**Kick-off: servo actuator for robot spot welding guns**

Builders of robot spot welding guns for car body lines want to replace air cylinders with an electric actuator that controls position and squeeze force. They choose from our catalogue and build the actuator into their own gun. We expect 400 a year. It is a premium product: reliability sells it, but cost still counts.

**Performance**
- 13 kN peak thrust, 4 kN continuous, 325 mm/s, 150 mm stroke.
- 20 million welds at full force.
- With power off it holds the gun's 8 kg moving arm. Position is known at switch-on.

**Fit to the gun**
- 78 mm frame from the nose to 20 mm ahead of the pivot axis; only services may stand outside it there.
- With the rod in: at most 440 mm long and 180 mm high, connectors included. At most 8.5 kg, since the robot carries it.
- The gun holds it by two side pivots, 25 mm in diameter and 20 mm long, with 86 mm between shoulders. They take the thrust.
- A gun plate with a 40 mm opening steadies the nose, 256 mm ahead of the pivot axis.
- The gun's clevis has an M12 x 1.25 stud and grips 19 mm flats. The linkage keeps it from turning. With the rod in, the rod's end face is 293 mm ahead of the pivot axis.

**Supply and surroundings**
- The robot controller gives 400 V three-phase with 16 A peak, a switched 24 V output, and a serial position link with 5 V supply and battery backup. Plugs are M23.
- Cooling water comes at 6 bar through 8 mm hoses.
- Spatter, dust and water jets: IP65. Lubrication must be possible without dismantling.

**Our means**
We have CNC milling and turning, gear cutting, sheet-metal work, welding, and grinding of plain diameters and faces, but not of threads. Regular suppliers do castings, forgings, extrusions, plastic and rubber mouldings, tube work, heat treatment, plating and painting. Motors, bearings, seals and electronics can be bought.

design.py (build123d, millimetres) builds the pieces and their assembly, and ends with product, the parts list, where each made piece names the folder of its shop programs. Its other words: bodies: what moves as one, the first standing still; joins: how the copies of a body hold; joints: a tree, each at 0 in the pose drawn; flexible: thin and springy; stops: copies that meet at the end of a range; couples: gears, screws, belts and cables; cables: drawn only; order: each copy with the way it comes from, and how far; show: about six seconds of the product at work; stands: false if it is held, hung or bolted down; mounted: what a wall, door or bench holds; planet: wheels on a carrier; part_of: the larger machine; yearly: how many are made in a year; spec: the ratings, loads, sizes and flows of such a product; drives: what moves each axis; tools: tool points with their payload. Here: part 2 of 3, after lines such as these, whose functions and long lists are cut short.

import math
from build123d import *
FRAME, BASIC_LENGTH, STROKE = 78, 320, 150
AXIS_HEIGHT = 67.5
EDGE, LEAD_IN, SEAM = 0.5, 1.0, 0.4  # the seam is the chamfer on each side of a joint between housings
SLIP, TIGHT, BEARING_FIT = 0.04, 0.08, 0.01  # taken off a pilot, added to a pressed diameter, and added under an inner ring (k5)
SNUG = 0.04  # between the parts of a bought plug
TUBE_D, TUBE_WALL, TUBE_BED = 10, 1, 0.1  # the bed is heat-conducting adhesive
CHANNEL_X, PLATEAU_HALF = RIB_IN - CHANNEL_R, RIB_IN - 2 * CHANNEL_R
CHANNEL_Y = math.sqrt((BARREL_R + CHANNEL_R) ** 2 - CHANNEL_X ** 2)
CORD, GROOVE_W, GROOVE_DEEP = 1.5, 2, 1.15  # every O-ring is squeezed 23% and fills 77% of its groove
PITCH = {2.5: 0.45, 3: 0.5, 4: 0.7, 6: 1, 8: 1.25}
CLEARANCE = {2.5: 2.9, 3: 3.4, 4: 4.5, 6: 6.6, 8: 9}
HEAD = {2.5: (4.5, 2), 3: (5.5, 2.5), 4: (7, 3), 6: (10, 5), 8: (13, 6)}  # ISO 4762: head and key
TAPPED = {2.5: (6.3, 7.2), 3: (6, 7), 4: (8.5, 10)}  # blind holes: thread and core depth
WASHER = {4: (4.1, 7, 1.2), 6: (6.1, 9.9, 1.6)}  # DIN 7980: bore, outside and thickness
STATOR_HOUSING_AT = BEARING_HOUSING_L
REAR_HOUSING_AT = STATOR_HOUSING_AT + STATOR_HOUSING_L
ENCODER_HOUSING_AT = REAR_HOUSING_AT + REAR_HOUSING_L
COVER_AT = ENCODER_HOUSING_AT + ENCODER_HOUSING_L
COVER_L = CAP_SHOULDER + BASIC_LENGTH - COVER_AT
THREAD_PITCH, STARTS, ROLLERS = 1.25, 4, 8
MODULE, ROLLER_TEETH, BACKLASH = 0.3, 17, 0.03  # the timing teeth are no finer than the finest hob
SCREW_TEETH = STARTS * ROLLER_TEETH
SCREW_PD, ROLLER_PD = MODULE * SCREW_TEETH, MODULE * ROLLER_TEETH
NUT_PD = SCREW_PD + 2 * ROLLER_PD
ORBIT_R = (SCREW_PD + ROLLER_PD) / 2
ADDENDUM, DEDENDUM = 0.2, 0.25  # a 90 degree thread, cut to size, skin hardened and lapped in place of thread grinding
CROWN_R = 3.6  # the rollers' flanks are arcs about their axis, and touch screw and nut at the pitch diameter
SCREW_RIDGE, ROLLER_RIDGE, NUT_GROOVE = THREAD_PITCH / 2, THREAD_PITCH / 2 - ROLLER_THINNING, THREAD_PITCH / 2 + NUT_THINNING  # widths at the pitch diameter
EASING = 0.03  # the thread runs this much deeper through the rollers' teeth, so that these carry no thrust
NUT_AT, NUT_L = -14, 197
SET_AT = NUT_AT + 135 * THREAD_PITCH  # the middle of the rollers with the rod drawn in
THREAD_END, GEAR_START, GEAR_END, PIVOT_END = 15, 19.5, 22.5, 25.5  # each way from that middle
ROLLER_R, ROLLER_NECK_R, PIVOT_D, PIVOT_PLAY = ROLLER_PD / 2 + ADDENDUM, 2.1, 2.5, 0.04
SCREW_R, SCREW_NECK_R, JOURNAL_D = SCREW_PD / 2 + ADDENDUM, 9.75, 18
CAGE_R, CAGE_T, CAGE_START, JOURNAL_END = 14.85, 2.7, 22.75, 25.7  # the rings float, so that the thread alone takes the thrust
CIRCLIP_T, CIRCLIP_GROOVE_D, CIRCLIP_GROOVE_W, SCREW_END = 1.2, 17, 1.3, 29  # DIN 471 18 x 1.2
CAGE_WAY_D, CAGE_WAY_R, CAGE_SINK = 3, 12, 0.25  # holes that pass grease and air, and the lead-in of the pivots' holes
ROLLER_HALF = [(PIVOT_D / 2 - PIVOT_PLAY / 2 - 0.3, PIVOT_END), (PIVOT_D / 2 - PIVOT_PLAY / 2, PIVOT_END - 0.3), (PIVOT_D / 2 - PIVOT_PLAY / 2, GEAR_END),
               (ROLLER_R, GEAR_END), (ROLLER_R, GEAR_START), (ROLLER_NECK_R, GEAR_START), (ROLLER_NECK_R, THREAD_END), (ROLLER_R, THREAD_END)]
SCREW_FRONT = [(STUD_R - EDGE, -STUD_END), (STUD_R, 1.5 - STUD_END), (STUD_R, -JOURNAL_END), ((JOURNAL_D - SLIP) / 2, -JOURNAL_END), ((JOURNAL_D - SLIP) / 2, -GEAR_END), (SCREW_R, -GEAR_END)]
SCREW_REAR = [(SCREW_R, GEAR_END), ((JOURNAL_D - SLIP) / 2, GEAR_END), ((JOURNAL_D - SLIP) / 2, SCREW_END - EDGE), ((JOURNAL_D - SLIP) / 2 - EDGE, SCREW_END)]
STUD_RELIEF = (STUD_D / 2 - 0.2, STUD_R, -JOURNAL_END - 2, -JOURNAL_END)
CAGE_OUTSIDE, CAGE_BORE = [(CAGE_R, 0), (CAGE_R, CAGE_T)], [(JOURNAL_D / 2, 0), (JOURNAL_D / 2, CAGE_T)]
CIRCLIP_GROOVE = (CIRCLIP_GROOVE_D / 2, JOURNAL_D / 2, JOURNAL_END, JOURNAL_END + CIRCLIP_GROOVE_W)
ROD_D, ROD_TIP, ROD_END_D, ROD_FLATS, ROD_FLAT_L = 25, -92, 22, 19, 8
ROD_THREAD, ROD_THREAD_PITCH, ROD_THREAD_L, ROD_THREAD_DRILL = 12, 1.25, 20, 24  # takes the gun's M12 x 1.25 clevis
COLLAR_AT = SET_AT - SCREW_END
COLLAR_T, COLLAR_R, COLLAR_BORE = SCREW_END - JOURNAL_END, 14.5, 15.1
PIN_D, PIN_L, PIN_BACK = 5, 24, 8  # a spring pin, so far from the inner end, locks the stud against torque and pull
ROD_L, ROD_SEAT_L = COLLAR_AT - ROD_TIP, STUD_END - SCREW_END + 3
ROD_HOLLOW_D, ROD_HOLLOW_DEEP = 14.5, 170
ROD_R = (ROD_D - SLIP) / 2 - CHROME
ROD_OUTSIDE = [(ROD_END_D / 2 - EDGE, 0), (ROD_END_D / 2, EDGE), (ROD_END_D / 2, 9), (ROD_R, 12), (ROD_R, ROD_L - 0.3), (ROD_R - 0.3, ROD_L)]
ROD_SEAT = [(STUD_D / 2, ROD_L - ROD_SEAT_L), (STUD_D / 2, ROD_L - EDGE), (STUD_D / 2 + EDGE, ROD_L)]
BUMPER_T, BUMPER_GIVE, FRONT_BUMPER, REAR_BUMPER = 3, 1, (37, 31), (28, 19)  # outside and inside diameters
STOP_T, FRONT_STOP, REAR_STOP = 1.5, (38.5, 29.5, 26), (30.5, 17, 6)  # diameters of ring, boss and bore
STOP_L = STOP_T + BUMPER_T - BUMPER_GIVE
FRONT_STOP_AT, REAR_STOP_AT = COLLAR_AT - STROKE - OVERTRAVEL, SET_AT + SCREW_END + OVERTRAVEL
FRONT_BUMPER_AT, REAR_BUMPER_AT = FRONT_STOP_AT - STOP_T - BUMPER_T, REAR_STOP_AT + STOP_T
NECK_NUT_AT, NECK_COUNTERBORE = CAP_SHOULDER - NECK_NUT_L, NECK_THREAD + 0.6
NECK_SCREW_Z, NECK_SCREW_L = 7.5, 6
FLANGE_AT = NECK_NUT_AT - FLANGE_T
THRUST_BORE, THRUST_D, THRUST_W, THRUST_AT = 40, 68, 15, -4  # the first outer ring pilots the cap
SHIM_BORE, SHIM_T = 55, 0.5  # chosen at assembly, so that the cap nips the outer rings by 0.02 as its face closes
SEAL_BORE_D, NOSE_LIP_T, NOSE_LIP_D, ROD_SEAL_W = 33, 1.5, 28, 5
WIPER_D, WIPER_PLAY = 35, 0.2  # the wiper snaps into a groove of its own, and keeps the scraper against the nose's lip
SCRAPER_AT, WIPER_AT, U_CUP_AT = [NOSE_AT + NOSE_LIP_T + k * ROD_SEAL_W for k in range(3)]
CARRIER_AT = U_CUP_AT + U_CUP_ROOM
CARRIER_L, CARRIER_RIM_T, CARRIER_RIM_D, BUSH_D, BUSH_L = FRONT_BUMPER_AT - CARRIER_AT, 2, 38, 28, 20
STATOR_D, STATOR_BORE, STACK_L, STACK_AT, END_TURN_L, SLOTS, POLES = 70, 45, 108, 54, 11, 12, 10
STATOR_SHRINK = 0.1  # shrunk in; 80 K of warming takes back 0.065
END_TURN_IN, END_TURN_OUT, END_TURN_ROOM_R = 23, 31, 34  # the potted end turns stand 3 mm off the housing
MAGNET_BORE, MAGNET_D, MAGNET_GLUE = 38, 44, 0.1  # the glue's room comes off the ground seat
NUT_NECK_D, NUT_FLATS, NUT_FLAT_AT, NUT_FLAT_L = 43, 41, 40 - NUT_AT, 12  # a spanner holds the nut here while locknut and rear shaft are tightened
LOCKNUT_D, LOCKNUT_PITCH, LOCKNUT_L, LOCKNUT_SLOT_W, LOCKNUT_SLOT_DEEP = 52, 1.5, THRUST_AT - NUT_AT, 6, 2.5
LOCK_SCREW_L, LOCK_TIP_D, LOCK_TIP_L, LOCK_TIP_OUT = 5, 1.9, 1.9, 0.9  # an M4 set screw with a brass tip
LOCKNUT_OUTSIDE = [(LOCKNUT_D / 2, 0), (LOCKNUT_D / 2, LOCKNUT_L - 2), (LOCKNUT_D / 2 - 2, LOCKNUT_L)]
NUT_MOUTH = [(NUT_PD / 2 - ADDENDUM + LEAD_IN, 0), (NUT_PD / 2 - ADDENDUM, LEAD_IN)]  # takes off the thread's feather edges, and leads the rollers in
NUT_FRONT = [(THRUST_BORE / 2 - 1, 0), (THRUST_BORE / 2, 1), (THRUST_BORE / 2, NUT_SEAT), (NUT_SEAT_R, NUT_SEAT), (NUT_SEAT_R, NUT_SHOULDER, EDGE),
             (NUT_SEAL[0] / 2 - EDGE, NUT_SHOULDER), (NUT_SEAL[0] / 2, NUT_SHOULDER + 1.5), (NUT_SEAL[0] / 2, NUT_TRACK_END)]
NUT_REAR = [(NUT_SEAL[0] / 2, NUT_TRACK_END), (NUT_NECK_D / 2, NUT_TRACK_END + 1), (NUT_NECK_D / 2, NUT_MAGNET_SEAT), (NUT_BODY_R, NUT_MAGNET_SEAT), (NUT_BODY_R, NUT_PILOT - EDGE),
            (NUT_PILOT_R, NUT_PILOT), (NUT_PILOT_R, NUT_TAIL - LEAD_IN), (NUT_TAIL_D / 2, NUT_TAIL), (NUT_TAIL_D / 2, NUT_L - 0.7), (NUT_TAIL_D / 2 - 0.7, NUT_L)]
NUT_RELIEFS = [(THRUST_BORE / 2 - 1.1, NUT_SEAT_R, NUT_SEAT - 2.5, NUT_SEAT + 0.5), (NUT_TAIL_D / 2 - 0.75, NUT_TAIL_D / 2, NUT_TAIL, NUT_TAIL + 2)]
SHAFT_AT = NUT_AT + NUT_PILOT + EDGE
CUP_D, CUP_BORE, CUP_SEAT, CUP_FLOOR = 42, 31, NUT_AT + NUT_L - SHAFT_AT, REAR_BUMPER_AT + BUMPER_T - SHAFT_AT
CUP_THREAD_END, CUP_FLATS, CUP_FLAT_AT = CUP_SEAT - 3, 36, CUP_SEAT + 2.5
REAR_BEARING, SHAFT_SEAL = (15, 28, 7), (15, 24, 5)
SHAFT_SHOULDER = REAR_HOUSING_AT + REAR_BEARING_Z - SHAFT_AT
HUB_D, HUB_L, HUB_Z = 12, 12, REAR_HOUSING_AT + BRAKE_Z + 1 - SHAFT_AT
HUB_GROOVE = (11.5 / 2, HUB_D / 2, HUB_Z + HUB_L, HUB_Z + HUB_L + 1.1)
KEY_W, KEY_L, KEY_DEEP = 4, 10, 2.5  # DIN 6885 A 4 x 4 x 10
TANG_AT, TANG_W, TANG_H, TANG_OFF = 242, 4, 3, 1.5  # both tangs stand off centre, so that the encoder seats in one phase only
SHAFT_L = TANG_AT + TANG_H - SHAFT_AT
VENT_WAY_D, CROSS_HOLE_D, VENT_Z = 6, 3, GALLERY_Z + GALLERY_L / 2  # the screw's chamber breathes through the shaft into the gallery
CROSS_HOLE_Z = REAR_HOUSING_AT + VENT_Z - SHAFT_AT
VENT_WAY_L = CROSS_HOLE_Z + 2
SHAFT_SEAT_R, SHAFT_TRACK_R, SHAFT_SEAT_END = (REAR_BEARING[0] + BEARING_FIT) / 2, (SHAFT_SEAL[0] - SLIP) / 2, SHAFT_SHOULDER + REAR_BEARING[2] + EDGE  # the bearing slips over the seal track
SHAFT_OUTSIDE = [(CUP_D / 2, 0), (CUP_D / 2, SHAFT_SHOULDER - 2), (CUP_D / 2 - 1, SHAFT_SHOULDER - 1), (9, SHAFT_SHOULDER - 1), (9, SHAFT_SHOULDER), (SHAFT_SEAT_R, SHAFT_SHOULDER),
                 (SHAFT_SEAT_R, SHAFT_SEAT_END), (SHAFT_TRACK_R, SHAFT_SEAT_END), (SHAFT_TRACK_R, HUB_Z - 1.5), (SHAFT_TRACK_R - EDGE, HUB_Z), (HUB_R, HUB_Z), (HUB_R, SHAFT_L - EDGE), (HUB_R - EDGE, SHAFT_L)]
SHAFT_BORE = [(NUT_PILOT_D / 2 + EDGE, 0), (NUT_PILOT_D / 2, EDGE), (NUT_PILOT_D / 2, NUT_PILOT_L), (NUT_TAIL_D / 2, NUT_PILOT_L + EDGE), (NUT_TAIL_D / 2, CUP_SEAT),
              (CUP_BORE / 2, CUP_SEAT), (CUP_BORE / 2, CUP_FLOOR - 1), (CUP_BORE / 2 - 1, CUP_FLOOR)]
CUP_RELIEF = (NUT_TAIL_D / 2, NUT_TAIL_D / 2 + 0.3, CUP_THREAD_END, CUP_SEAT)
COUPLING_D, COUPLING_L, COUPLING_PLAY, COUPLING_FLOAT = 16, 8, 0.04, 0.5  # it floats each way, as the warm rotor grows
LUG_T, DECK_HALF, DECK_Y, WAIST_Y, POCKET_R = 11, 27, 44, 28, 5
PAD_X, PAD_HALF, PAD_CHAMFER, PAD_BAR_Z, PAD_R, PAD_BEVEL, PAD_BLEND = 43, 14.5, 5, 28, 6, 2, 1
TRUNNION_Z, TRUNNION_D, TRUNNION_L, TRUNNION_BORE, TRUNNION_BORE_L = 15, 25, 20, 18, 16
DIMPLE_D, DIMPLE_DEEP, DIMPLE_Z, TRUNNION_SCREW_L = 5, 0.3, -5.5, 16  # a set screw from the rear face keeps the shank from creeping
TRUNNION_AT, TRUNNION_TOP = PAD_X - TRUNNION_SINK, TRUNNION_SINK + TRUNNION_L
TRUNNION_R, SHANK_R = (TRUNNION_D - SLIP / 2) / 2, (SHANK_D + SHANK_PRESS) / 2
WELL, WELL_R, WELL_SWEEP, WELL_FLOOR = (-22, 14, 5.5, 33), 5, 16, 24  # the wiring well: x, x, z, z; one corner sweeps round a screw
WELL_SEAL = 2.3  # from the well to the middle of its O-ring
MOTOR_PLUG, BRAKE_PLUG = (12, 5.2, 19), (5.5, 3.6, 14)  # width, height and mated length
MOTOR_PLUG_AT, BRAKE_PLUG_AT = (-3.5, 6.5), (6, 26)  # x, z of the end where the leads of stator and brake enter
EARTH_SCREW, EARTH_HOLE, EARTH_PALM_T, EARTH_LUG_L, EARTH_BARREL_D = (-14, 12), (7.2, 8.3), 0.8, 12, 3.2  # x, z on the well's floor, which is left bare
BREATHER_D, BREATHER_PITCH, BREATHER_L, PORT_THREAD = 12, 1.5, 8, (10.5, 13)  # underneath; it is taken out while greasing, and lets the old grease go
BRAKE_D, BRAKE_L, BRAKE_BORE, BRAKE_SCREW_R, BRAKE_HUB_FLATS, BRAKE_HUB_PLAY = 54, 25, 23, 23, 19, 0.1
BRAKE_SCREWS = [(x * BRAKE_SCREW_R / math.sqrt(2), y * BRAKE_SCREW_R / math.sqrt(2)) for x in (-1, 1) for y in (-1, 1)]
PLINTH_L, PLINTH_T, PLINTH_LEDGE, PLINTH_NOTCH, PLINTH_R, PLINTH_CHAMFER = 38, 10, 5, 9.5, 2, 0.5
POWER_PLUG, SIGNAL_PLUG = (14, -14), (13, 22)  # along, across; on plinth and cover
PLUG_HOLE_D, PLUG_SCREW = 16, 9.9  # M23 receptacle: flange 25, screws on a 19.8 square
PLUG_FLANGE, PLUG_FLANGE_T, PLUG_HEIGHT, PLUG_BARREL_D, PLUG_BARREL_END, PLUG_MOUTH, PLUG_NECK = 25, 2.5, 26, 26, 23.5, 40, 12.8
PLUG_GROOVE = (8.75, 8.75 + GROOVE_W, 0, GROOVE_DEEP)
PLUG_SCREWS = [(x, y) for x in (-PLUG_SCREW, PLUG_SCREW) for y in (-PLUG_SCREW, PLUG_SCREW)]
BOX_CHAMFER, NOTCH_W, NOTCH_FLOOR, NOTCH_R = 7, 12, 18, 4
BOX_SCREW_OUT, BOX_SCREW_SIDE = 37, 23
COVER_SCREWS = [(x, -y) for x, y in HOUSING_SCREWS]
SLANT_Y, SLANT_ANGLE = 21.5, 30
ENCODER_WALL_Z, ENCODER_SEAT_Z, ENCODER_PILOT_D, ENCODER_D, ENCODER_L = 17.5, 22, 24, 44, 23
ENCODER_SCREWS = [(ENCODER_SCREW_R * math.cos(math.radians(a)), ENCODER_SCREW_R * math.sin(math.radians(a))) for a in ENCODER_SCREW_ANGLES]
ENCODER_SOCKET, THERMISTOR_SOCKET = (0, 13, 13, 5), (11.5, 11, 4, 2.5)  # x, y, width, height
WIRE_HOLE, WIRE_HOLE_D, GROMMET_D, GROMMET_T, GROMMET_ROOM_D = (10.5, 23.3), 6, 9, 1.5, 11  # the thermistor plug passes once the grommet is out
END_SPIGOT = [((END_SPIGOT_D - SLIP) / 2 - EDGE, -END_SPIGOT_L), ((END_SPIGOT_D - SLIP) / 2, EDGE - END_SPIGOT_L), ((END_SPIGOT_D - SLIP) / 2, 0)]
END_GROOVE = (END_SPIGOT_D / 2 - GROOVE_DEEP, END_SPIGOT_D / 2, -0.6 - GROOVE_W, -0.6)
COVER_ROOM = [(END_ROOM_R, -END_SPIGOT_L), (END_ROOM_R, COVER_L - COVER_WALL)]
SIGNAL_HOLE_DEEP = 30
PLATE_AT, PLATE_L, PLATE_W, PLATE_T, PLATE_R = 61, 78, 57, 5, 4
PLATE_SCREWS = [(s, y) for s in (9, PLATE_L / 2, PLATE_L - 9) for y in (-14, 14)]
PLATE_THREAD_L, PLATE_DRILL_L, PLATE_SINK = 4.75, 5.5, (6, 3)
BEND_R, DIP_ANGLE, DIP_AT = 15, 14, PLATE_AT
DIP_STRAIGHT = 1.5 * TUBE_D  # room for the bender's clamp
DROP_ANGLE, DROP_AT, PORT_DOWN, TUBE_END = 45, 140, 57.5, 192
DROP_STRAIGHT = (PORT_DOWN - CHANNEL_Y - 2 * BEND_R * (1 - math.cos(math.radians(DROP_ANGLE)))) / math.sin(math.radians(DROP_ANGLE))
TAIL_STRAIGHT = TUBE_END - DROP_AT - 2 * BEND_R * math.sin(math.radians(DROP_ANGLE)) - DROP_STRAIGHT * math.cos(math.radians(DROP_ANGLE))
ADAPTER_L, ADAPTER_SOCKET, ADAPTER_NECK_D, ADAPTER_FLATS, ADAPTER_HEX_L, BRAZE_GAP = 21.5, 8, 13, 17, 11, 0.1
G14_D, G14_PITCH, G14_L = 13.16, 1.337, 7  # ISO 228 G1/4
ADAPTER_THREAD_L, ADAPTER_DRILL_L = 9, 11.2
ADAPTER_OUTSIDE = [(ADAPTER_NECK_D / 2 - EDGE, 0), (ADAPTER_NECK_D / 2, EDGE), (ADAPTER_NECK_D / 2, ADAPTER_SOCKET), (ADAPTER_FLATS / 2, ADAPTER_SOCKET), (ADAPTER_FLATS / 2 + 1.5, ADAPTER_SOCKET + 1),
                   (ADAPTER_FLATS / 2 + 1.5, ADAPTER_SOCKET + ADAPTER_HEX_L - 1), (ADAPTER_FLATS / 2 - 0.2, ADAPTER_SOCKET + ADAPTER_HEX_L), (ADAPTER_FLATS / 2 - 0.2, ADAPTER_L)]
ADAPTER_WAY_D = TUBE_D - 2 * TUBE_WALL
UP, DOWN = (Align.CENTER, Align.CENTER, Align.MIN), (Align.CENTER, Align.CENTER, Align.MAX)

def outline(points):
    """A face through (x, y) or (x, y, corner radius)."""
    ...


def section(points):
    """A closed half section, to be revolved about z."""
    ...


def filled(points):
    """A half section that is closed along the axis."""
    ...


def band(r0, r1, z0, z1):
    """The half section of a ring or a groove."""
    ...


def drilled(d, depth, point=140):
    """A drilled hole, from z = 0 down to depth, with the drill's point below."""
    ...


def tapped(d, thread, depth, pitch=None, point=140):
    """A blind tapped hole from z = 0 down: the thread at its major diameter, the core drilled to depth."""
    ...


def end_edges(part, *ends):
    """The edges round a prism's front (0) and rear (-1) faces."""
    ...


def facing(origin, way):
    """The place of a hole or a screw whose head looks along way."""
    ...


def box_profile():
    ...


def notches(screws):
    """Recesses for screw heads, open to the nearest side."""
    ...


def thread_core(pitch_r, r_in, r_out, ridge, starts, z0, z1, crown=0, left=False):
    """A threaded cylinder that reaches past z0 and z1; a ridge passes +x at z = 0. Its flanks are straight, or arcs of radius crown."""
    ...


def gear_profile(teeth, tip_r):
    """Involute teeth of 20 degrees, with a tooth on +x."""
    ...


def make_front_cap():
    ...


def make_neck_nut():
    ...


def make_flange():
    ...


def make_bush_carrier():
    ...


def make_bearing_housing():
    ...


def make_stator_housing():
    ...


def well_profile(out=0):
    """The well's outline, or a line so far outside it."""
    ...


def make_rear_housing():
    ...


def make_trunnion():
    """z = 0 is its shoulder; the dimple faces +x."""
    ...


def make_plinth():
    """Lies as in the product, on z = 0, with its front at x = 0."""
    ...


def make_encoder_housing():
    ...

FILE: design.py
def cover_slant(reach=2):
    """The corner that is cut away behind the near upper screw, reaching so far past the cover."""
    x0, x1 = -PAD_X - reach, reach
    rise = math.tan(math.radians(SLANT_ANGLE))
    return outline([(x0, SLANT_Y + (x0 + PAD_X) * rise), (x1, SLANT_Y + (x1 + PAD_X) * rise), (x1, DECK_Y + 3 + reach), (x0, DECK_Y + 3 + reach)])


NOTCHED_COVER_SCREWS = [(x, y) for x, y in COVER_SCREWS if (x, y) != (-BOX_SCREW_SIDE, BOX_SCREW_OUT)]


def make_encoder_cover():
    with BuildPart() as cover:
        extrude(box_profile(), amount=COVER_L)
        chamfer(end_edges(cover, 0), SEAM)
        revolve(filled(END_SPIGOT), Axis.Z)
        for cut in (filled(COVER_ROOM), band(*END_GROOVE)):
            revolve(cut, Axis.Z, mode=Mode.SUBTRACT)
        for cut in (cover_slant(), notches(NOTCHED_COVER_SCREWS)):
            extrude(Plane.XY.offset(NOTCH_FLOOR) * cut, amount=COVER_L, mode=Mode.SUBTRACT)
        with Locations(*COVER_SCREWS):
            Cylinder(CLEARANCE[4] / 2, COVER_L, align=UP, mode=Mode.SUBTRACT)
        with Locations(facing((SIGNAL_PLUG[1], DECK_Y, SIGNAL_PLUG[0]), (0, 1, 0))):
            Cylinder(PLUG_HOLE_D / 2, SIGNAL_HOLE_DEEP, align=DOWN, mode=Mode.SUBTRACT)
            with Locations(*PLUG_SCREWS):
                add(tapped(2.5, *TAPPED[2.5]), mode=Mode.SUBTRACT)
    return cover.part


def make_water_tube():
    """Lies as in the product; z = 0 is the level of the two long legs."""
    dip, drop = math.radians(DIP_ANGLE), math.radians(DROP_ANGLE)
    with BuildPart() as tube:
        with BuildLine(Plane.XZ.offset(CHANNEL_X)) as leg:
            Line((TUBE_END, CHANNEL_Y - PORT_DOWN), (TUBE_END - TAIL_STRAIGHT, CHANNEL_Y - PORT_DOWN))
            x, z = TUBE_END - TAIL_STRAIGHT - BEND_R * math.sin(drop), CHANNEL_Y - PORT_DOWN + BEND_R * (1 - math.cos(drop))
            RadiusArc((TUBE_END - TAIL_STRAIGHT, CHANNEL_Y - PORT_DOWN), (x, z), BEND_R)
            crest = (x - DROP_STRAIGHT * math.cos(drop), z + DROP_STRAIGHT * math.sin(drop))
            Line((x, z), crest)
            RadiusArc(crest, (DROP_AT, 0), -BEND_R)
            Line((DROP_AT, 0), (DIP_AT, 0))
            x, z = DIP_AT - BEND_R * math.sin(dip), -BEND_R * (1 - math.cos(dip))
            RadiusArc((DIP_AT, 0), (x, z), -BEND_R)
            Line((x, z), (x - DIP_STRAIGHT * math.cos(dip), z - DIP_STRAIGHT * math.sin(dip)))
        with BuildLine() as path:
            add(leg.line)
            mirror(about=Plane.XZ)
            ThreePointArc(*[(x - s * math.cos(dip), y, z - s * math.sin(dip)) for s, y in ((DIP_STRAIGHT, -CHANNEL_X), (DIP_STRAIGHT + CHANNEL_X, 0), (DIP_STRAIGHT, CHANNEL_X))])
        with BuildSketch(Plane((TUBE_END, -CHANNEL_X, CHANNEL_Y - PORT_DOWN), z_dir=(1, 0, 0))):
            Circle(TUBE_D / 2)
            Circle(TUBE_D / 2 - TUBE_WALL, mode=Mode.SUBTRACT)
        sweep(path=path.wire())
    return tube.part


def plate_profile():
    return outline([(0, -PLATE_W / 2, PLATE_R), (PLATE_L, -PLATE_W / 2, PLATE_R), (PLATE_L, PLATE_W / 2, PLATE_R), (0, PLATE_W / 2, PLATE_R)])


def make_tube_carrier():
    """Lies as in the product; z = 0 bears on the housing's underside."""
    with BuildPart() as plate:
        extrude(plate_profile(), amount=PLATE_T, dir=(0, 0, -1))
        with Locations(*[(PLATE_L / 2, y, FRAME / 2 - CHANNEL_Y) for y in (-CHANNEL_X, CHANNEL_X)]):
            Cylinder(TUBE_D / 2, PLATE_L, rotation=(0, 90, 0), mode=Mode.SUBTRACT)
        with Locations(*[facing((s, y, -PLATE_T), (0, 0, -1)) for s, y in PLATE_SCREWS]):
            CounterBoreHole(CLEARANCE[3] / 2, PLATE_SINK[0] / 2, PLATE_SINK[1], PLATE_T)
    return plate.part


def make_tube_adapter():
    with BuildPart() as adapter:
        with BuildSketch():
            RegularPolygon(ADAPTER_FLATS / 2, 6, major_radius=False)
        extrude(amount=ADAPTER_L)
        revolve(filled(ADAPTER_OUTSIDE), Axis.Z, mode=Mode.INTERSECT)
        Cylinder(ADAPTER_WAY_D / 2, ADAPTER_L, align=UP, mode=Mode.SUBTRACT)
        Cylinder((TUBE_D + BRAZE_GAP) / 2, ADAPTER_SOCKET, align=UP, mode=Mode.SUBTRACT)
        with Locations((0, 0, ADAPTER_L)):
            add(tapped(G14_D, ADAPTER_THREAD_L, ADAPTER_DRILL_L, G14_PITCH, point=180), mode=Mode.SUBTRACT)
    return adapter.part


def make_bumper(outside, inside):
    with BuildPart() as bumper:
        with BuildSketch():
            Circle(outside / 2)
            Circle(inside / 2, mode=Mode.SUBTRACT)
        extrude(amount=BUMPER_T)
    return bumper.part


def make_front_bumper():
    return make_bumper(*FRONT_BUMPER)


def make_rear_bumper():
    return make_bumper(*REAR_BUMPER)


def make_stop_ring(outside, boss, bore):
    """z = 0 is the face that is struck."""
    with BuildPart() as ring:
        Cylinder(outside / 2, STOP_T, align=UP)
        Cylinder(boss / 2, STOP_L, align=UP)
        Hole(bore / 2)
    return ring.part


def make_front_stop_ring():
    return make_stop_ring(*FRONT_STOP)


def make_rear_stop_ring():
    return make_stop_ring(*REAR_STOP)


# ================================================================ made pieces: rotor and roller screw
def make_roller_nut():
    with BuildPart() as nut:
        revolve(filled(NUT_FRONT + NUT_REAR), Axis.Z)
        for cut in (filled(NUT_MOUTH), *[band(*relief) for relief in NUT_RELIEFS]):
            revolve(cut, Axis.Z, mode=Mode.SUBTRACT)
        with Locations(*[(0, side * (NUT_FLATS + NUT_NECK_D) / 2, NUT_FLAT_AT) for side in (-1, 1)]):
            Box(NUT_NECK_D, NUT_NECK_D, NUT_FLAT_L, align=UP, mode=Mode.SUBTRACT)
        add(thread_core(NUT_PD / 2, NUT_PD / 2 - ADDENDUM, NUT_PD / 2 + DEDENDUM, NUT_GROOVE, STARTS, 0, NUT_L), mode=Mode.SUBTRACT, clean=False)
    return nut.part


def spanner_slots():
    with BuildSketch() as sketch:
        with PolarLocations(LOCKNUT_D / 2 - LOCKNUT_SLOT_DEEP, 4):
            RectangleRounded(10, LOCKNUT_SLOT_W, 2.1, align=(Align.MIN, Align.CENTER))
    return sketch.sketch


def make_locknut():
    with BuildPart() as nut:
        revolve(section([(THRUST_BORE / 2, 0), *LOCKNUT_OUTSIDE, (THRUST_BORE / 2, LOCKNUT_L)]), Axis.Z)
        with Locations(facing((0, 0, LOCKNUT_L / 2), (1, 1, 0))):
            Cylinder(4 / 2, LOCKNUT_D, align=UP, mode=Mode.SUBTRACT)  # its locking screw
        extrude(spanner_slots(), amount=LOCKNUT_L, mode=Mode.SUBTRACT)
    return nut.part


def keyway_profile():
    with BuildSketch() as sketch:
        with Locations((0, HUB_Z + HUB_L / 2)):
            SlotOverall(KEY_L, KEY_W, rotation=90)
    return sketch.sketch


def make_rear_shaft():
    with BuildPart() as shaft:
        revolve(filled(SHAFT_OUTSIDE), Axis.Z)
        for cut in (filled(SHAFT_BORE), band(*CUP_RELIEF), band(*HUB_GROOVE)):
            revolve(cut, Axis.Z, mode=Mode.SUBTRACT)
        with Locations(facing((0, 0, 0), (0, 0, -1))):
            add(drilled(VENT_WAY_D, VENT_WAY_L), mode=Mode.SUBTRACT)
        with Locations((0, 0, CROSS_HOLE_Z)):
            Cylinder(CROSS_HOLE_D / 2, CUP_D, rotation=(90, 0, 0), mode=Mode.SUBTRACT)
        extrude(Plane.XZ.offset(KEY_DEEP - HUB_D / 2) * keyway_profile(), amount=-KEY_W, mode=Mode.SUBTRACT)
        with Locations(*[(TANG_OFF + side * (TANG_W + HUB_D) / 2, 0, SHAFT_L) for side in (-1, 1)]):
            Box(HUB_D, HUB_D, TANG_H, align=DOWN, mode=Mode.SUBTRACT)
        with Locations(*[(side * (CUP_FLATS + CUP_D) / 2, 0, CUP_FLAT_AT) for side in (-1, 1)]):
            Box(CUP_D, CUP_D, SHAFT_SHOULDER - CUP_FLAT_AT, align=UP, mode=Mode.SUBTRACT)
    return shaft.part


def make_coupling_disc():
    with BuildPart() as disc:
        Cylinder(COUPLING_D / 2, COUPLING_L, align=UP)
        with Locations((TANG_OFF, 0, 0)):
            Box(TANG_W + COUPLING_PLAY, COUPLING_D, TANG_H, align=UP, mode=Mode.SUBTRACT)
        with Locations((0, TANG_OFF, COUPLING_L)):
            Box(COUPLING_D, TANG_W + COUPLING_PLAY, TANG_H, align=DOWN, mode=Mode.SUBTRACT)
    return disc.part


def pin_hole(z):
    """The cross pin's hole, along y."""
    return Solid.make_cylinder(PIN_D / 2, 2 * ROD_D, Plane((0, -ROD_D, z), z_dir=(0, 1, 0)))


def make_screw():
    """z = 0 is the middle of its thread."""
    core = thread_core(SCREW_PD / 2, SCREW_PD / 2 - DEDENDUM, SCREW_R, SCREW_RIDGE, STARTS, -THREAD_END, THREAD_END)
    with BuildPart() as screw:
        Cylinder(SCREW_R + 1, 2 * THREAD_END)
        add(core, mode=Mode.INTERSECT, clean=False)
        revolve(filled([*SCREW_FRONT[:-1], (SCREW_NECK_R, -GEAR_END), (SCREW_NECK_R, GEAR_END), *SCREW_REAR[1:]]), Axis.Z, clean=False)
        for z in (-GEAR_END, GEAR_START):
            extrude(Plane.XY.offset(z) * gear_profile(SCREW_TEETH, SCREW_R), amount=GEAR_END - GEAR_START, clean=False)
        for groove in (STUD_RELIEF, CIRCLIP_GROOVE):
            revolve(band(*groove), Axis.Z, mode=Mode.SUBTRACT, clean=False)
        add(pin_hole(-SCREW_END - PIN_BACK), mode=Mode.SUBTRACT, clean=False)
    return screw.part

def make_roller():
    """z = 0 is its middle. The thread runs on through the teeth, which pass inside the nut."""
    core, eased = [thread_core(ROLLER_PD / 2 - e, ROLLER_PD / 2 - DEDENDUM - e, ROLLER_R, ROLLER_RIDGE, 1, -PIVOT_END, PIVOT_END, CROWN_R, left=True) for e in (0, EASING)]
    middle_thread = core & Solid.make_cylinder(ROLLER_R + 1, 2 * THREAD_END, Plane.XY.offset(-THREAD_END))
    half = [*ROLLER_HALF[:3], (ROLLER_NECK_R, GEAR_END)]
    with BuildPart() as roller:
        revolve(filled([*[(r, -z) for r, z in half], *half[::-1]]), Axis.Z)
        for z in (-GEAR_END, GEAR_START):
            extrude(Plane.XY.offset(z) * gear_profile(ROLLER_TEETH, ROLLER_R + 0.05), amount=GEAR_END - GEAR_START)
        add(eased, mode=Mode.INTERSECT, clean=False)
        add(middle_thread, clean=False)
    return roller.part


def make_cage_ring():
    """Its +z side faces the rollers."""
    with BuildPart() as ring:
        revolve(section(CAGE_OUTSIDE + CAGE_BORE[::-1]), Axis.Z)
        with Locations((0, 0, CAGE_T)):
            with PolarLocations(ORBIT_R, ROLLERS):
                CounterSinkHole(PIVOT_D / 2, PIVOT_D / 2 + CAGE_SINK, counter_sink_angle=90)
            with PolarLocations(CAGE_WAY_R, ROLLERS, 180 / ROLLERS):
                Hole(CAGE_WAY_D / 2)
    return ring.part


def make_stop_collar():
    """z = 0 bears on the rod's inner end."""
    with BuildPart() as collar:
        Cylinder(COLLAR_R, COLLAR_T, align=UP)
        Hole(COLLAR_BORE / 2)
    return collar.part


def make_rod():
    with BuildPart() as rod:
        revolve(filled(ROD_OUTSIDE), Axis.Z)
        with Locations(*[(side * (ROD_FLATS + ROD_D) / 2, 0, 0) for side in (-1, 1)]):
            Box(ROD_D, ROD_D, ROD_FLAT_L, align=UP, mode=Mode.SUBTRACT)
        with Locations(facing((0, 0, 0), (0, 0, -1))):
            add(tapped(ROD_THREAD, ROD_THREAD_L, ROD_THREAD_DRILL, ROD_THREAD_PITCH), mode=Mode.SUBTRACT)
        with Locations((0, 0, ROD_L)):
            add(drilled(ROD_HOLLOW_D, ROD_HOLLOW_DEEP), mode=Mode.SUBTRACT)
        revolve(filled(ROD_SEAT), Axis.Z, mode=Mode.SUBTRACT)
        add(pin_hole(ROD_L - PIN_BACK), mode=Mode.SUBTRACT)
    return rod.part


# ================================================================ bought parts
def make_cap_screw(d, length):
    head, key = HEAD[d]
    with BuildPart() as screw:
        revolve(filled([(0.4 * d, -length), (d / 2, 0.1 * d - length), (d / 2, 0), (head / 2, 0), (head / 2, 0.9 * d), (0.45 * head, d)]), Axis.Z)
        with BuildSketch(Plane.XY.offset(d)):
            RegularPolygon(key / 2, 6, major_radius=False)
        extrude(amount=-0.55 * d, mode=Mode.SUBTRACT)
    return screw.part


def make_set_screw(d, length, key):
    with BuildPart() as screw:
        revolve(filled([(0.38 * d, -length), (d / 2, 0.12 * d - length), (d / 2, 0)]), Axis.Z)
        with BuildSketch():
            RegularPolygon(key / 2, 6, major_radius=False)
        extrude(amount=-d / 2, mode=Mode.SUBTRACT)
    return screw.part


def make_lock_screw():
    """z = 0 is the end of its brass tip."""
    with BuildPart() as screw:
        with Locations((0, 0, LOCK_TIP_OUT)):
            Cylinder(4 / 2, LOCK_SCREW_L - LOCK_TIP_OUT, align=UP)
        chamfer(screw.edges().filter_by(GeomType.CIRCLE), 0.6 * PITCH[4])
        Cylinder(LOCK_TIP_D / 2, LOCK_TIP_L, align=UP, mode=Mode.SUBTRACT)
        with BuildSketch(Plane.XY.offset(LOCK_SCREW_L)):
            RegularPolygon(2 / 2, 6, major_radius=False)
        extrude(amount=-1.5, mode=Mode.SUBTRACT)
    return screw.part


def make_lock_tip():
    with BuildPart() as tip:
        Cylinder(LOCK_TIP_D / 2, LOCK_TIP_L, align=UP)
        chamfer(tip.edges().sort_by(Axis.Z)[0], 0.08 * LOCK_TIP_D)
    return tip.part


def make_ring(bore, outside, width):
    with BuildPart() as ring:
        revolve(section([(bore / 2, 0), (outside / 2 - 0.3, 0), (outside / 2, 0.3), (outside / 2, width - 0.3), (outside / 2 - 0.3, width), (bore / 2, width)]), Axis.Z)
    return ring.part


def make_shim():
    with BuildPart() as shim:
        revolve(band(SHIM_BORE / 2, (THRUST_D - 0.3) / 2, 0, SHIM_T), Axis.Z)  # d12 under its nominal size
    return shim.part


def make_spring_pin():
    """As it sits in its hole, from z = 0 down; the slot faces -y."""
    with BuildPart() as pin:
        Cylinder(PIN_D / 2, PIN_L, align=DOWN)
        chamfer(pin.edges().filter_by(GeomType.CIRCLE), 1, 0.5)
        Cylinder(PIN_D / 2 - 1, PIN_L, align=DOWN, mode=Mode.SUBTRACT)
        with Locations((0, -PIN_D / 2)):
            Box(0.6, PIN_D, PIN_L, align=DOWN, mode=Mode.SUBTRACT)
    return pin.part


def make_grommet():
    """The wall that it sits in begins at z = 0."""
    r, hole, t = GROMMET_D / 2, WIRE_HOLE_D / 2, GROMMET_T
    with BuildPart() as grommet:
        revolve(section([(2, -t, 0.3), (r, -t, 0.6), (r, 0, 0.6), (hole, 0), (hole, t), (r, t, 0.6), (r, 2 * t, 0.6), (2, 2 * t, 0.3)]), Axis.Z)
    return grommet.part


def make_well_o_ring():
    """As it is laid round the well, in the rear housing's coordinates."""
    height = DECK_Y - GROOVE_DEEP / 2
    with BuildPart() as ring:
        with BuildSketch(Plane.XY.offset(WELL[2] + WELL_R)):
            with Locations((WELL[1] + WELL_SEAL, height)):
                Circle(CORD / 2)
        sweep(path=(Plane.XZ.offset(-height) * well_profile(WELL_SEAL)).wire())
    return ring.part


def make_o_ring(groove):
    """With its round cord in the middle of the groove, about z = 0."""
    r0, r1 = groove[:2]
    with BuildPart() as ring:
        with BuildSketch(Plane.XZ):
            with Locations(((r0 + r1) / 2, 0)):
                Circle(CORD / 2)
        revolve(axis=Axis.Z)
    return ring.part


def make_bearing_inner(bore, outside, width):
    ball_r, pitch_r = (outside - bore) * 0.14, (outside + bore) / 4
    with BuildPart() as ring:
        revolve(section([(bore / 2 + EDGE, 0), (pitch_r - 0.6 * ball_r, 0), (pitch_r - 0.6 * ball_r, width), (bore / 2 + EDGE, width), (bore / 2, width - EDGE), (bore / 2, EDGE)]), Axis.Z)
        with Locations((0, 0, width / 2)):
            Torus(pitch_r, ball_r + 0.03, mode=Mode.SUBTRACT)
    return ring.part


def make_bearing_outer(bore, outside, width, balls):
    """With its balls and two shields."""
    ball_r, pitch_r = (outside - bore) * 0.14, (outside + bore) / 4
    with BuildPart() as ring:
        revolve(section([(pitch_r + 0.6 * ball_r, 0), (outside / 2 - EDGE, 0), (outside / 2, EDGE), (outside / 2, width - EDGE), (outside / 2 - EDGE, width), (pitch_r + 0.6 * ball_r, width)]), Axis.Z)
        for z in (0.6, width - 1.2):
            revolve(band(pitch_r - 0.6 * ball_r + 0.05, pitch_r + ball_r, z, z + 0.6), Axis.Z)
        with Locations((0, 0, width / 2)), PolarLocations(pitch_r, balls, 10):
            Sphere(ball_r)
    return ring.part


def make_lip_seal(shaft, outside, width):
    """The air side lies on z = 0; the sprung lip faces the grease at +z."""
    r, h = shaft / 2, (outside - shaft) / 2
    case = [(0.93, 0), (1, 0.1), (1, 0.9), (0.93, 1), (0.76, 1), (0.72, 0.95), (0.72, 0.28)]
    lip = [(0.3, 0.28), (0.25, 0.42), (0.3, 0.56), (0.4, 0.6), (0.4, 0.76), (0.3, 0.95), (0.23, 0.95), (0, 0.72), (0.205, 0.28), (0.22, 0)]
    with BuildPart() as seal:
        revolve(section([*[(r + a * h, b * width) for a, b in case], *[(r + a * width, b * width) for a, b in lip]]), Axis.Z)
    return seal.part


def make_rod_seal(form):
    """form: (out from the rod, along) in millimetres."""
    with BuildPart() as seal:
        revolve(section([(ROD_R + a, z) for a, z in form]), Axis.Z)
    return seal.part


SEAL_H, WIPER_H = SEAL_BORE_D / 2 - ROD_R, WIPER_D / 2 - ROD_R
SCRAPER = [(0, -1.8), (0.5, -1.8), (1.4, -1.2), (1.4, 0), (SEAL_H - 0.4, 0), (SEAL_H, 0.4), (SEAL_H, ROD_SEAL_W), (1.2, ROD_SEAL_W), (0.8, 0), (0, -1.2)]
WIPER = [(0, 0.3), (0.8, 0.3), (1.6, 2.2), (2.2, 2.2), (2.2, 0), (WIPER_H, 0), (WIPER_H, ROD_SEAL_W), (0.5, ROD_SEAL_W), (0.5, 2.2), (0, 0.9)]
U_CUP = [(2, 2.7), (1.2, ROD_SEAL_W), (0.5, ROD_SEAL_W), (0, 4.1), (0.2, 2), (0.1, 0.3), (0.3, 0), (3.7, 0), (3.9, 0.3), (3.8, 2), (SEAL_H, 4.1), (3.5, ROD_SEAL_W), (2.8, ROD_SEAL_W)]


def make_stator():
    """Twelve wound teeth between potted end turns; z = 0 is the front of the stack."""
    r = (STATOR_D + STATOR_SHRINK) / 2
    with BuildPart() as stator:
        revolve(section([(STATOR_BORE / 2, 0), (r - 0.3, 0), (r, 1), (r, STACK_L), (STATOR_BORE / 2, STACK_L)]), Axis.Z)
        with Locations((0, 0, STACK_L / 2)), PolarLocations(STATOR_BORE / 2, SLOTS, 180 / SLOTS):
            Box(3, 2, STACK_L, mode=Mode.SUBTRACT)
        for root, end in ((0, -END_TURN_L), (STACK_L, STACK_L + END_TURN_L)):
            revolve(section([(END_TURN_IN, root), (END_TURN_IN, end, 1.5), (END_TURN_OUT, end, 1.5), (END_TURN_OUT, root)]), Axis.Z)
    return stator.part


def make_magnet_rotor():
    """Ten rows of magnets under a glass-fibre band."""
    r = MAGNET_BORE / 2
    with BuildPart() as rotor:
        revolve(section([(r + 0.4, 0), (MAGNET_D / 2, 0), (MAGNET_D / 2, STACK_L), (r, STACK_L), (r, 0.4)]), Axis.Z)
        with Locations((0, 0, STACK_L / 2)), PolarLocations(r + 1, POLES):
            Box(3, 1.5, STACK_L, mode=Mode.SUBTRACT)
    return rotor.part


def make_brake_body():
    """Friction flange, spacers, armature and coil; z = 0 bolts to the housing."""
    with BuildPart() as body:
        revolve(band(BRAKE_BORE / 2, BRAKE_D / 2, 0, 3), Axis.Z)
        revolve(section([(BRAKE_BORE / 2, 8), (BRAKE_D / 2, 8), (BRAKE_D / 2, BRAKE_L - EDGE), (BRAKE_D / 2 - EDGE, BRAKE_L), (BRAKE_BORE / 2, BRAKE_L)]), Axis.Z)
        revolve(band(BRAKE_D / 2 - 1, BRAKE_D / 2, 11, 11.3), Axis.Z, mode=Mode.SUBTRACT)
        with Locations(*BRAKE_SCREWS):
            Cylinder(2.75, BRAKE_L, align=UP)
            Cylinder(CLEARANCE[3] / 2, BRAKE_L, align=UP, mode=Mode.SUBTRACT)
    return body.part


def make_brake_hub():
    """A hexagon that is keyed on the shaft, in the brake's coordinates."""
    r, end = BRAKE_BORE / 2 - 1, 1 + HUB_L
    with BuildPart() as hub:
        with BuildSketch(Plane.XY.offset(1)):
            RegularPolygon(BRAKE_HUB_FLATS / 2, 6, major_radius=False, rotation=30)
        extrude(amount=HUB_L)
        revolve(section([(HUB_D / 2 + 0.4, 1), (r, 1), (r, end - 1), (r - 1.5, end), (HUB_D / 2, end), (HUB_D / 2, 1.4)]), Axis.Z, mode=Mode.INTERSECT)
        Box(KEY_W, HUB_D / 2 + 1.8, BRAKE_L, align=(Align.CENTER, Align.MIN, Align.MIN), mode=Mode.SUBTRACT)
    return hub.part


def make_brake_disc():
    """Released, in the brake's coordinates. It slides on the hub, so both linings bite and the rotor may grow."""
    with BuildPart() as disc:
        with BuildSketch(Plane.XY.offset(3.15)):
            Circle(19.5)
            RegularPolygon((BRAKE_HUB_FLATS + BRAKE_HUB_PLAY) / 2, 6, major_radius=False, rotation=30, mode=Mode.SUBTRACT)
        extrude(amount=4.7)
    return disc.part


def make_key():
    with BuildPart() as key:
        with BuildSketch():
            SlotOverall(KEY_L, KEY_W)
        extrude(amount=KEY_W)
    return key.part


def make_circlip(groove, thickness):
    r = groove[0]
    with BuildPart() as clip:
        with BuildSketch():
            with Locations((0, -0.5)):
                Circle(r + 2.1)
            with Locations((-3, r + 1.5), (3, r + 1.5)):
                Circle(2.1)
                Circle(0.9, mode=Mode.SUBTRACT)
            Circle(r, mode=Mode.SUBTRACT)
            Rectangle(1.6, 2 * r, align=(Align.CENTER, Align.MIN), mode=Mode.SUBTRACT)
        extrude(amount=thickness)
    return clip.part


ENCODER_TANG_Z = TANG_AT + COUPLING_L + 2 * COUPLING_FLOAT - ENCODER_HOUSING_AT - ENCODER_SEAT_Z


def make_encoder_case():
    """z = 0 bolts to the housing; its board and optics lie under the can."""
    with BuildPart() as case:
        revolve(section([(9.5, -3), ((ENCODER_PILOT_D - SLIP) / 2 - EDGE, -3), ((ENCODER_PILOT_D - SLIP) / 2, -2.5), ((ENCODER_PILOT_D - SLIP) / 2, 0), (ENCODER_D / 2, 0),
                         (ENCODER_D / 2, ENCODER_L, 2), (0, ENCODER_L), (0, 14), (6.03, 14), (6.03, ENCODER_TANG_Z + 1), (9.5, ENCODER_TANG_Z + 1)]), Axis.Z)
        with BuildSketch():
            for x, y in ENCODER_SCREWS:
                SlotCenterPoint((x / 2, y / 2), (x, y), 8)
            Circle(ENCODER_PILOT_D / 2 - 1, mode=Mode.SUBTRACT)
            with Locations(*ENCODER_SCREWS):
                Circle(CLEARANCE[3] / 2, mode=Mode.SUBTRACT)
        extrude(amount=3.5)
        for x, y, width, height in (ENCODER_SOCKET, THERMISTOR_SOCKET):
            with Locations((x, y, ENCODER_L)):
                Box(width, height, 4, align=DOWN, mode=Mode.SUBTRACT)
    return case.part


def make_encoder_shaft():
    with BuildPart() as shaft:
        revolve(band(0, 6, ENCODER_TANG_Z - TANG_H, 13.95), Axis.Z)
        with Locations(*[(0, TANG_OFF + side * (TANG_W + 12) / 2, ENCODER_TANG_Z) for side in (-1, 1)]):
            Box(12, 12, TANG_H, align=DOWN, mode=Mode.SUBTRACT)
    return shaft.part


def make_plug(socket, rim):
    width, height = socket[2:]
    with BuildPart() as plug:
        Box(width + SNUG, height + SNUG, 4, align=DOWN)
        Box(width + rim, height + 2 * rim, 3.5, align=UP)
    return plug.part


def plug_nose(size, more=0):
    """The section of a wire-to-wire plug's nose; its bevelled corner keys it."""
    x, y = size[0] / 2 - 0.7 + more, size[1] / 2 - 0.7 + more
    return outline([(-x, -y), (x, -y), (x, y - 1), (x - 1, y), (-x, y)])


def make_line_plug(size):
    """The leads enter at z = 0."""
    width, height, length = size
    with BuildPart() as plug:
        Box(width, height, 0.4 * length, align=UP)
        extrude(plug_nose(size, SNUG / 2), amount=0.7 * length)
        with Locations((0, height / 2, 0.1 * length)):
            Box(width / 3, 1.6, 0.3 * length, align=UP)  # its latch
    return plug.part


def make_line_socket(size):
    """In its plug's coordinates."""
    width, height, length = size
    with BuildPart() as socket:
        with Locations((0, 0, length)):
            Box(width, height, 0.6 * length, align=DOWN)
        extrude(plug_nose(size), amount=0.7 * length, mode=Mode.SUBTRACT)
    return socket.part


def make_breather():
    """A membrane under a cap with four side windows; z = 0 seals on the housing."""
    r = BREATHER_D / 2
    with BuildPart() as breather:
        revolve(filled([(r - 1, -BREATHER_L), (r, 1 - BREATHER_L), (r, 0), (7.5, 0), (7.5, 5.5, 1), (6, 5.5)]), Axis.Z)
        with BuildSketch():
            RegularPolygon(16 / 2, 6, major_radius=False)
        extrude(amount=2.5)
        revolve(band(0, 3.5, -BREATHER_L, 2), Axis.Z, mode=Mode.SUBTRACT)
        with Locations((0, 0, 3.5)), PolarLocations(7, 4):
            Box(4, 5, 1, mode=Mode.SUBTRACT)
    return breather.part


def make_receptacle_base():
    """The flange of an angled M23 receptacle, on z = 0."""
    with BuildPart() as base:
        with BuildSketch():
            RectangleRounded(PLUG_FLANGE, PLUG_FLANGE, 1.5)
        extrude(amount=PLUG_FLANGE_T)
        with PolarLocations(0, 2, angular_range=180):
            Box(PLUG_FLANGE - 1, 11.5, 10.5, align=UP)
            Box(PLUG_FLANGE - 3, 8, PLUG_NECK, align=UP)
        Cylinder(10, PLUG_NECK, align=UP)
        revolve(filled([(7.5, 0), (7.5, 5), (8.5, 5), (8.5, PLUG_NECK)]), Axis.Z, mode=Mode.SUBTRACT)
        revolve(band(*PLUG_GROOVE), Axis.Z, mode=Mode.SUBTRACT)
        with Locations(*PLUG_SCREWS):
            Cylinder(CLEARANCE[2.5] / 2, PLUG_FLANGE_T, align=UP, mode=Mode.SUBTRACT)
    return base.part


def make_receptacle_elbow():
    """Locks into the base, its mouth toward +x."""
    r, back = PLUG_BARREL_D / 2, -15.5
    lengthwise, barrel_axis = Plane((0, 0, PLUG_HEIGHT), (1, 0, 0), (0, -1, 0)), Axis((0, 0, PLUG_HEIGHT), (1, 0, 0))
    side = [(back, 4), (-12, 9.2), (-11, 9.2), (-10.5, 10.2), (-6, r + 0.2), (PLUG_BARREL_END, r + 0.2)]  # the back cover's facets and its step
    with BuildPart() as seam:  # where the back cover parts from the barrel
        extrude(Plane.XZ * outline([(-11, 32.3), (-5, 32.3), (5.3, 22), (5, 21.7), (-5.2, 31.9), (-11, 31.9)]), amount=r + 1, both=True)
        revolve(lengthwise * outline([(back, 0), (back, r - 0.3), (PLUG_BARREL_END, r - 0.3), (PLUG_BARREL_END, 0)]), barrel_axis, mode=Mode.SUBTRACT)
    with BuildPart() as housing:
        revolve(lengthwise * outline([(back, 0), (back, r), (PLUG_BARREL_END - 1.5, r), (PLUG_BARREL_END, r - 1), (PLUG_BARREL_END, 0)]), barrel_axis)
        extrude(Plane.XZ * outline([(back, 37), (21, 37), (21, PLUG_HEIGHT + r + 0.2), (back, PLUG_HEIGHT + r + 0.7, 1.5)]), amount=3, both=True)  # the rib along its top
        extrude(outline([*side, *[(x, -y) for x, y in side[::-1]]]), amount=2 * PLUG_HEIGHT, mode=Mode.INTERSECT)
        add(seam.part, mode=Mode.SUBTRACT)
        revolve(filled([(8.5 + SNUG / 2, 5), (8.5 + SNUG / 2, PLUG_NECK), (12, PLUG_NECK), (12, PLUG_HEIGHT)]), Axis.Z)
        Cylinder(7.5, PLUG_HEIGHT, align=UP, mode=Mode.SUBTRACT)
        with Locations(facing((0, 0, PLUG_HEIGHT), (1, 0, 0))):
            Cylinder(10, PLUG_BARREL_END, align=UP, mode=Mode.SUBTRACT)
    return housing.part


def make_receptacle_sleeve():
    """The M23 x 1 thread, in the receptacle's coordinates."""
    with BuildPart() as sleeve:
        revolve(Plane((0, 0, PLUG_HEIGHT), (1, 0, 0), (0, -1, 0)) * outline([(15, 9), (15, 10 + SNUG / 2), (PLUG_BARREL_END, 10 + SNUG / 2), (PLUG_BARREL_END, 11.3), (24.5, 11.3), (24.5, 10.5), (26, 10.5), (26.8, 11.5),
                                                                           (PLUG_MOUTH - 0.8, 11.5), (PLUG_MOUTH, 10.7), (PLUG_MOUTH, 9)]), Axis((0, 0, PLUG_HEIGHT), (1, 0, 0)))
    return sleeve.part


def make_receptacle_insert(pins, pin_d):
    """The insulator with its pins, and the potted leads down to the flange."""
    with BuildPart() as insert:
        Cylinder(7.5, PLUG_HEIGHT, align=UP)
        with Locations(facing((0, 0, PLUG_HEIGHT), (1, 0, 0))):
            Cylinder(9, 28, align=UP)
            with PolarLocations(5.8, pins):
                Cylinder(pin_d / 2, 37, align=UP)
    return insert.part


def make_grease_nipple():
    with BuildPart() as nipple:
        revolve(filled([(2.4, -5.5), (3, -4.9), (3, 3), (2.45, 4.4), (2.45, 5.8), (3.25, 6.8), (3.25, 7.9), (1.6, 10.5)]), Axis.Z)
        with BuildSketch():
            RegularPolygon(7 / 2, 6, major_radius=False, rotation=30)
        extrude(amount=3)
        revolve(band(0, 1.25, -5.5, 3), Axis.Z, mode=Mode.SUBTRACT)
        with Locations((0, 0, 10.5)):
            Cylinder(1, 1, mode=Mode.SUBTRACT)
            with Locations((0, 0, -0.9)):
                Sphere(0.9)  # the ball that closes it
    return nipple.part


def make_nipple_cap():
    """A dust cap with its tether ring and pull tab; its bead snaps behind the nipple's head, and the strap hangs toward -y."""
    with BuildPart() as cap:
        revolve(section([(2.6, 4.5), (5, 4.5), (5, 11.5), (5.9, 11.5), (5.9, 13), (0, 13), (0, 10.5), (3.25, 10.5), (3.25, 6.4), (2.6, 5.7)]), Axis.Z)
        with BuildSketch():
            Circle(5.8)
            SlotCenterPoint((0, 3), (0, 6), 3)
            RegularPolygon(7 / 2, 6, major_radius=False, mode=Mode.SUBTRACT)
        extrude(amount=1.2)
        with BuildSketch(Plane.YZ):
            with Locations((-7.5, 6.5)):
                Circle(6.5)
                Circle(5.4, mode=Mode.SUBTRACT)
                Rectangle(8, 14, align=(Align.MIN, Align.CENTER), mode=Mode.SUBTRACT)
            with Locations((-6.2, 0.55), (-6.2, 12.45)):
                Rectangle(2.6, 1.1)
        extrude(amount=2.6, both=True)
    return cap.part


def make_fitting_body():
    with BuildPart() as body:
        with BuildSketch():
            RegularPolygon(17 / 2, 6, major_radius=False, rotation=30)
        extrude(amount=13)
        revolve(filled([(8.3, 0), (10, 1), (10, 11), (8.3, 12), (8.3, 13)]), Axis.Z, mode=Mode.INTERSECT)
        revolve(filled([(G14_D / 2 - 0.8, -G14_L), (G14_D / 2, 0.8 - G14_L), (G14_D / 2, 0)]), Axis.Z)
        revolve(filled([(3, -G14_L), (3, -2), (4.1, -2), (4.1, 7), (5.6, 7), (5.6, 9.5), (5, 9.5), (5, 13)]), Axis.Z, mode=Mode.SUBTRACT)
    return body.part


def make_fitting_collar():
    with BuildPart() as collar:
        revolve(section([(4.1, 8), (5, 8), (5.55, 9), (5.55, 9.5), (4.97, 9.5), (4.97, 14), (8.3, 14), (8.3, 16, 1), (4.1, 16)]), Axis.Z)
    return collar.part


def make_earth_lug():
    """The wire leaves along +x."""
    r, barrel_l = EARTH_BARREL_D / 2, 5
    with BuildPart() as lug:
        with BuildSketch():
            Circle(4)
            Rectangle(EARTH_LUG_L - 1, 2.4, align=(Align.MIN, Align.CENTER))
            Circle(4.3 / 2, mode=Mode.SUBTRACT)
        extrude(amount=EARTH_PALM_T)
        with Locations(Plane.YZ.offset(EARTH_LUG_L - barrel_l)), Locations((0, r + 0.05)):
            Cylinder(r, barrel_l, align=UP)
            Cylinder(r - EARTH_PALM_T, barrel_l, align=UP, mode=Mode.SUBTRACT)
    return lug.part


# ================================================================ places
def spot(x, y=0, z=0):
    """A point at a station, beside and above the axis."""
    return [x, y, AXIS_HEIGHT + z]


def at(station, y=0, z=0, turn=0):
    """A piece on the main axis, or parallel to it."""
    return Plane(spot(station, y, z), (0, 1, 0), (1, 0, 0)).location * Rot(Z=turn)


def ahead(station, y=0, z=0):
    """The same, with its z toward the rod's end."""
    return at(station, y, z) * Rot(Y=180)


def upright(station, y=0, z=0):
    return Location(spot(station, y, z))


def sideways(station, side, out):
    """On the near (-1) or far (1) side, with its z outward and its y up."""
    return Plane(spot(station, side * out), (-side, 0, 0), (0, side, 0)).location


def middle(groove):
    return (groove[2] + groove[3]) / 2


RECEPTACLES = [upright(REAR_HOUSING_AT + POWER_PLUG[0], POWER_PLUG[1], DECK_Y + PLINTH_T), upright(COVER_AT + SIGNAL_PLUG[0], SIGNAL_PLUG[1], DECK_Y)]
ROLLER_ANGLES = [360 * k / ROLLERS for k in range(ROLLERS)]
ROLLER_SPOTS = [(ORBIT_R * math.cos(math.radians(a)), ORBIT_R * math.sin(math.radians(a))) for a in ROLLER_ANGLES]
ENCODER_AT = ENCODER_HOUSING_AT + ENCODER_SEAT_Z
LOCK_SCREW = at(THRUST_AT - LOCKNUT_L / 2) * facing((THRUST_BORE / 2 / math.sqrt(2),) * 2 + (0,), (1, 1, 0))  # where its brass tip bears on the thread
EARTH_SPOT = (REAR_HOUSING_AT + EARTH_SCREW[1], EARTH_SCREW[0])
MOTOR_PLUG_Z, BRAKE_PLUG_Z = WELL_FLOOR + MOTOR_PLUG[1] / 2, WELL_FLOOR + BRAKE_PLUG[1] / 2
MOTOR_PLUG_PLACE = at(REAR_HOUSING_AT + MOTOR_PLUG_AT[1], MOTOR_PLUG_AT[0], MOTOR_PLUG_Z)
BRAKE_PLUG_PLACE = ahead(REAR_HOUSING_AT + BRAKE_PLUG_AT[1], BRAKE_PLUG_AT[0], BRAKE_PLUG_Z)
TRUNNION_SCREW_AT = REAR_HOUSING_AT + TRUNNION_Z + SHANK_R - DIMPLE_DEEP - 0.6 + TRUNNION_SCREW_L  # the rim of its tip bears in the dimple's cone

if __name__ == "__main__":
    roller, cage_ring, trunnion, adapter = make_roller(), make_cage_ring(), make_trunnion(), make_tube_adapter()
    thrust_inner, thrust_outer = make_bearing_inner(THRUST_BORE, THRUST_D, THRUST_W), make_bearing_outer(THRUST_BORE, THRUST_D, THRUST_W, 16)
    front_screw, rear_screw, box_screw, short_screw = make_cap_screw(6, 60), make_cap_screw(6, 25), make_cap_screw(4, 25), make_cap_screw(4, 12)
    brake_screw, small_screw, encoder_screw, plug_screw = make_cap_screw(3, 30), make_cap_screw(3, 6), make_cap_screw(3, 8), make_cap_screw(2.5, 8)
    trunnion_screw, neck_screw, washer = make_set_screw(4, TRUNNION_SCREW_L, 2), make_set_screw(3, NECK_SCREW_L, 1.5), make_ring(*WASHER[6])
    base, elbow, sleeve, fitting, collar = make_receptacle_base(), make_receptacle_elbow(), make_receptacle_sleeve(), make_fitting_body(), make_fitting_collar()
    plug_ring, end_ring, shaft_seal = make_o_ring(PLUG_GROOVE), make_o_ring(END_GROOVE), make_lip_seal(2 * SHAFT_TRACK_R, *SHAFT_SEAL[1:])
    assembly = Compound(children=[
        at(STATOR_HOUSING_AT) * make_stator_housing(),  # Stator housing-1
        at(0) * make_bearing_housing(),  # Bearing housing-1
        at(0) * make_front_cap(),  # Front cap-1
        at(NECK_NUT_AT) * make_neck_nut(),  # Neck nut-1
        at(FLANGE_AT) * make_flange(),  # Flange-1
        at(REAR_HOUSING_AT) * make_rear_housing(),  # Rear housing-1
        at(ENCODER_HOUSING_AT) * make_encoder_housing(),  # Encoder housing-1
        at(COVER_AT) * make_encoder_cover(),  # Encoder cover-1
        upright(REAR_HOUSING_AT, 0, DECK_Y) * make_plinth(),  # Plinth-1
        *[sideways(REAR_HOUSING_AT + TRUNNION_Z, side, TRUNNION_AT) * Rot(Z=turn) * trunnion for side, turn in ((-1, 0), (1, 180))],  # Trunnion
        at(STACK_AT) * make_stator(),  # Stator-1
        at(STACK_AT) * make_magnet_rotor(),  # Magnet rotor-1
        at(NUT_AT) * make_roller_nut(),  # Roller nut-1
        at(THRUST_AT - LOCKNUT_L) * make_locknut(),  # Locknut-1
        LOCK_SCREW * make_lock_screw(),  # Locknut screw-1
        LOCK_SCREW * make_lock_tip(),  # Locknut screw tip-1
        at(SHAFT_AT) * make_rear_shaft(),  # Rear shaft-1
        at(SET_AT) * make_screw(),  # Screw-1
        *[at(SET_AT, y, z, (STARTS + 1) * a) * roller for a, (y, z) in zip(ROLLER_ANGLES, ROLLER_SPOTS)],  # Roller
        *[place * cage_ring for place in (at(SET_AT - CAGE_START - CAGE_T), ahead(SET_AT + CAGE_START + CAGE_T))],  # Cage ring
        at(SET_AT + JOURNAL_END + 0.05) * make_circlip(CIRCLIP_GROOVE, CIRCLIP_T),  # Circlip-1
        at(COLLAR_AT) * make_stop_collar(),  # Stop collar-1
        at(ROD_TIP) * make_rod(),  # Rod-1
        upright(COLLAR_AT - PIN_BACK, 0, PIN_L / 2) * make_spring_pin(),  # Cross pin-1
        at(FRONT_BUMPER_AT) * make_front_bumper(),  # Front bumper-1
        ahead(FRONT_STOP_AT) * make_front_stop_ring(),  # Front stop ring-1
        at(REAR_BUMPER_AT) * make_rear_bumper(),  # Rear bumper-1
        at(REAR_STOP_AT) * make_rear_stop_ring(),  # Rear stop ring-1
        at(CARRIER_AT) * make_bush_carrier(),  # Bush carrier-1
        at(CARRIER_AT) * make_ring(ROD_D, BUSH_D, BUSH_L),  # Guide bush-1
        at(SCRAPER_AT) * make_rod_seal(SCRAPER),  # Rod scraper-1
        at(WIPER_AT) * make_rod_seal(WIPER),  # Rod wiper-1
        at(U_CUP_AT) * make_rod_seal(U_CUP),  # Rod seal-1
        *[at(THRUST_AT + k * THRUST_W) * thrust_inner for k in range(2)],  # Thrust bearing inner ring
        *[at(THRUST_AT + k * THRUST_W) * thrust_outer for k in range(2)],  # Thrust bearing outer ring
        at(THRUST_AT - SHIM_T) * make_shim(),  # Bearing shim-1
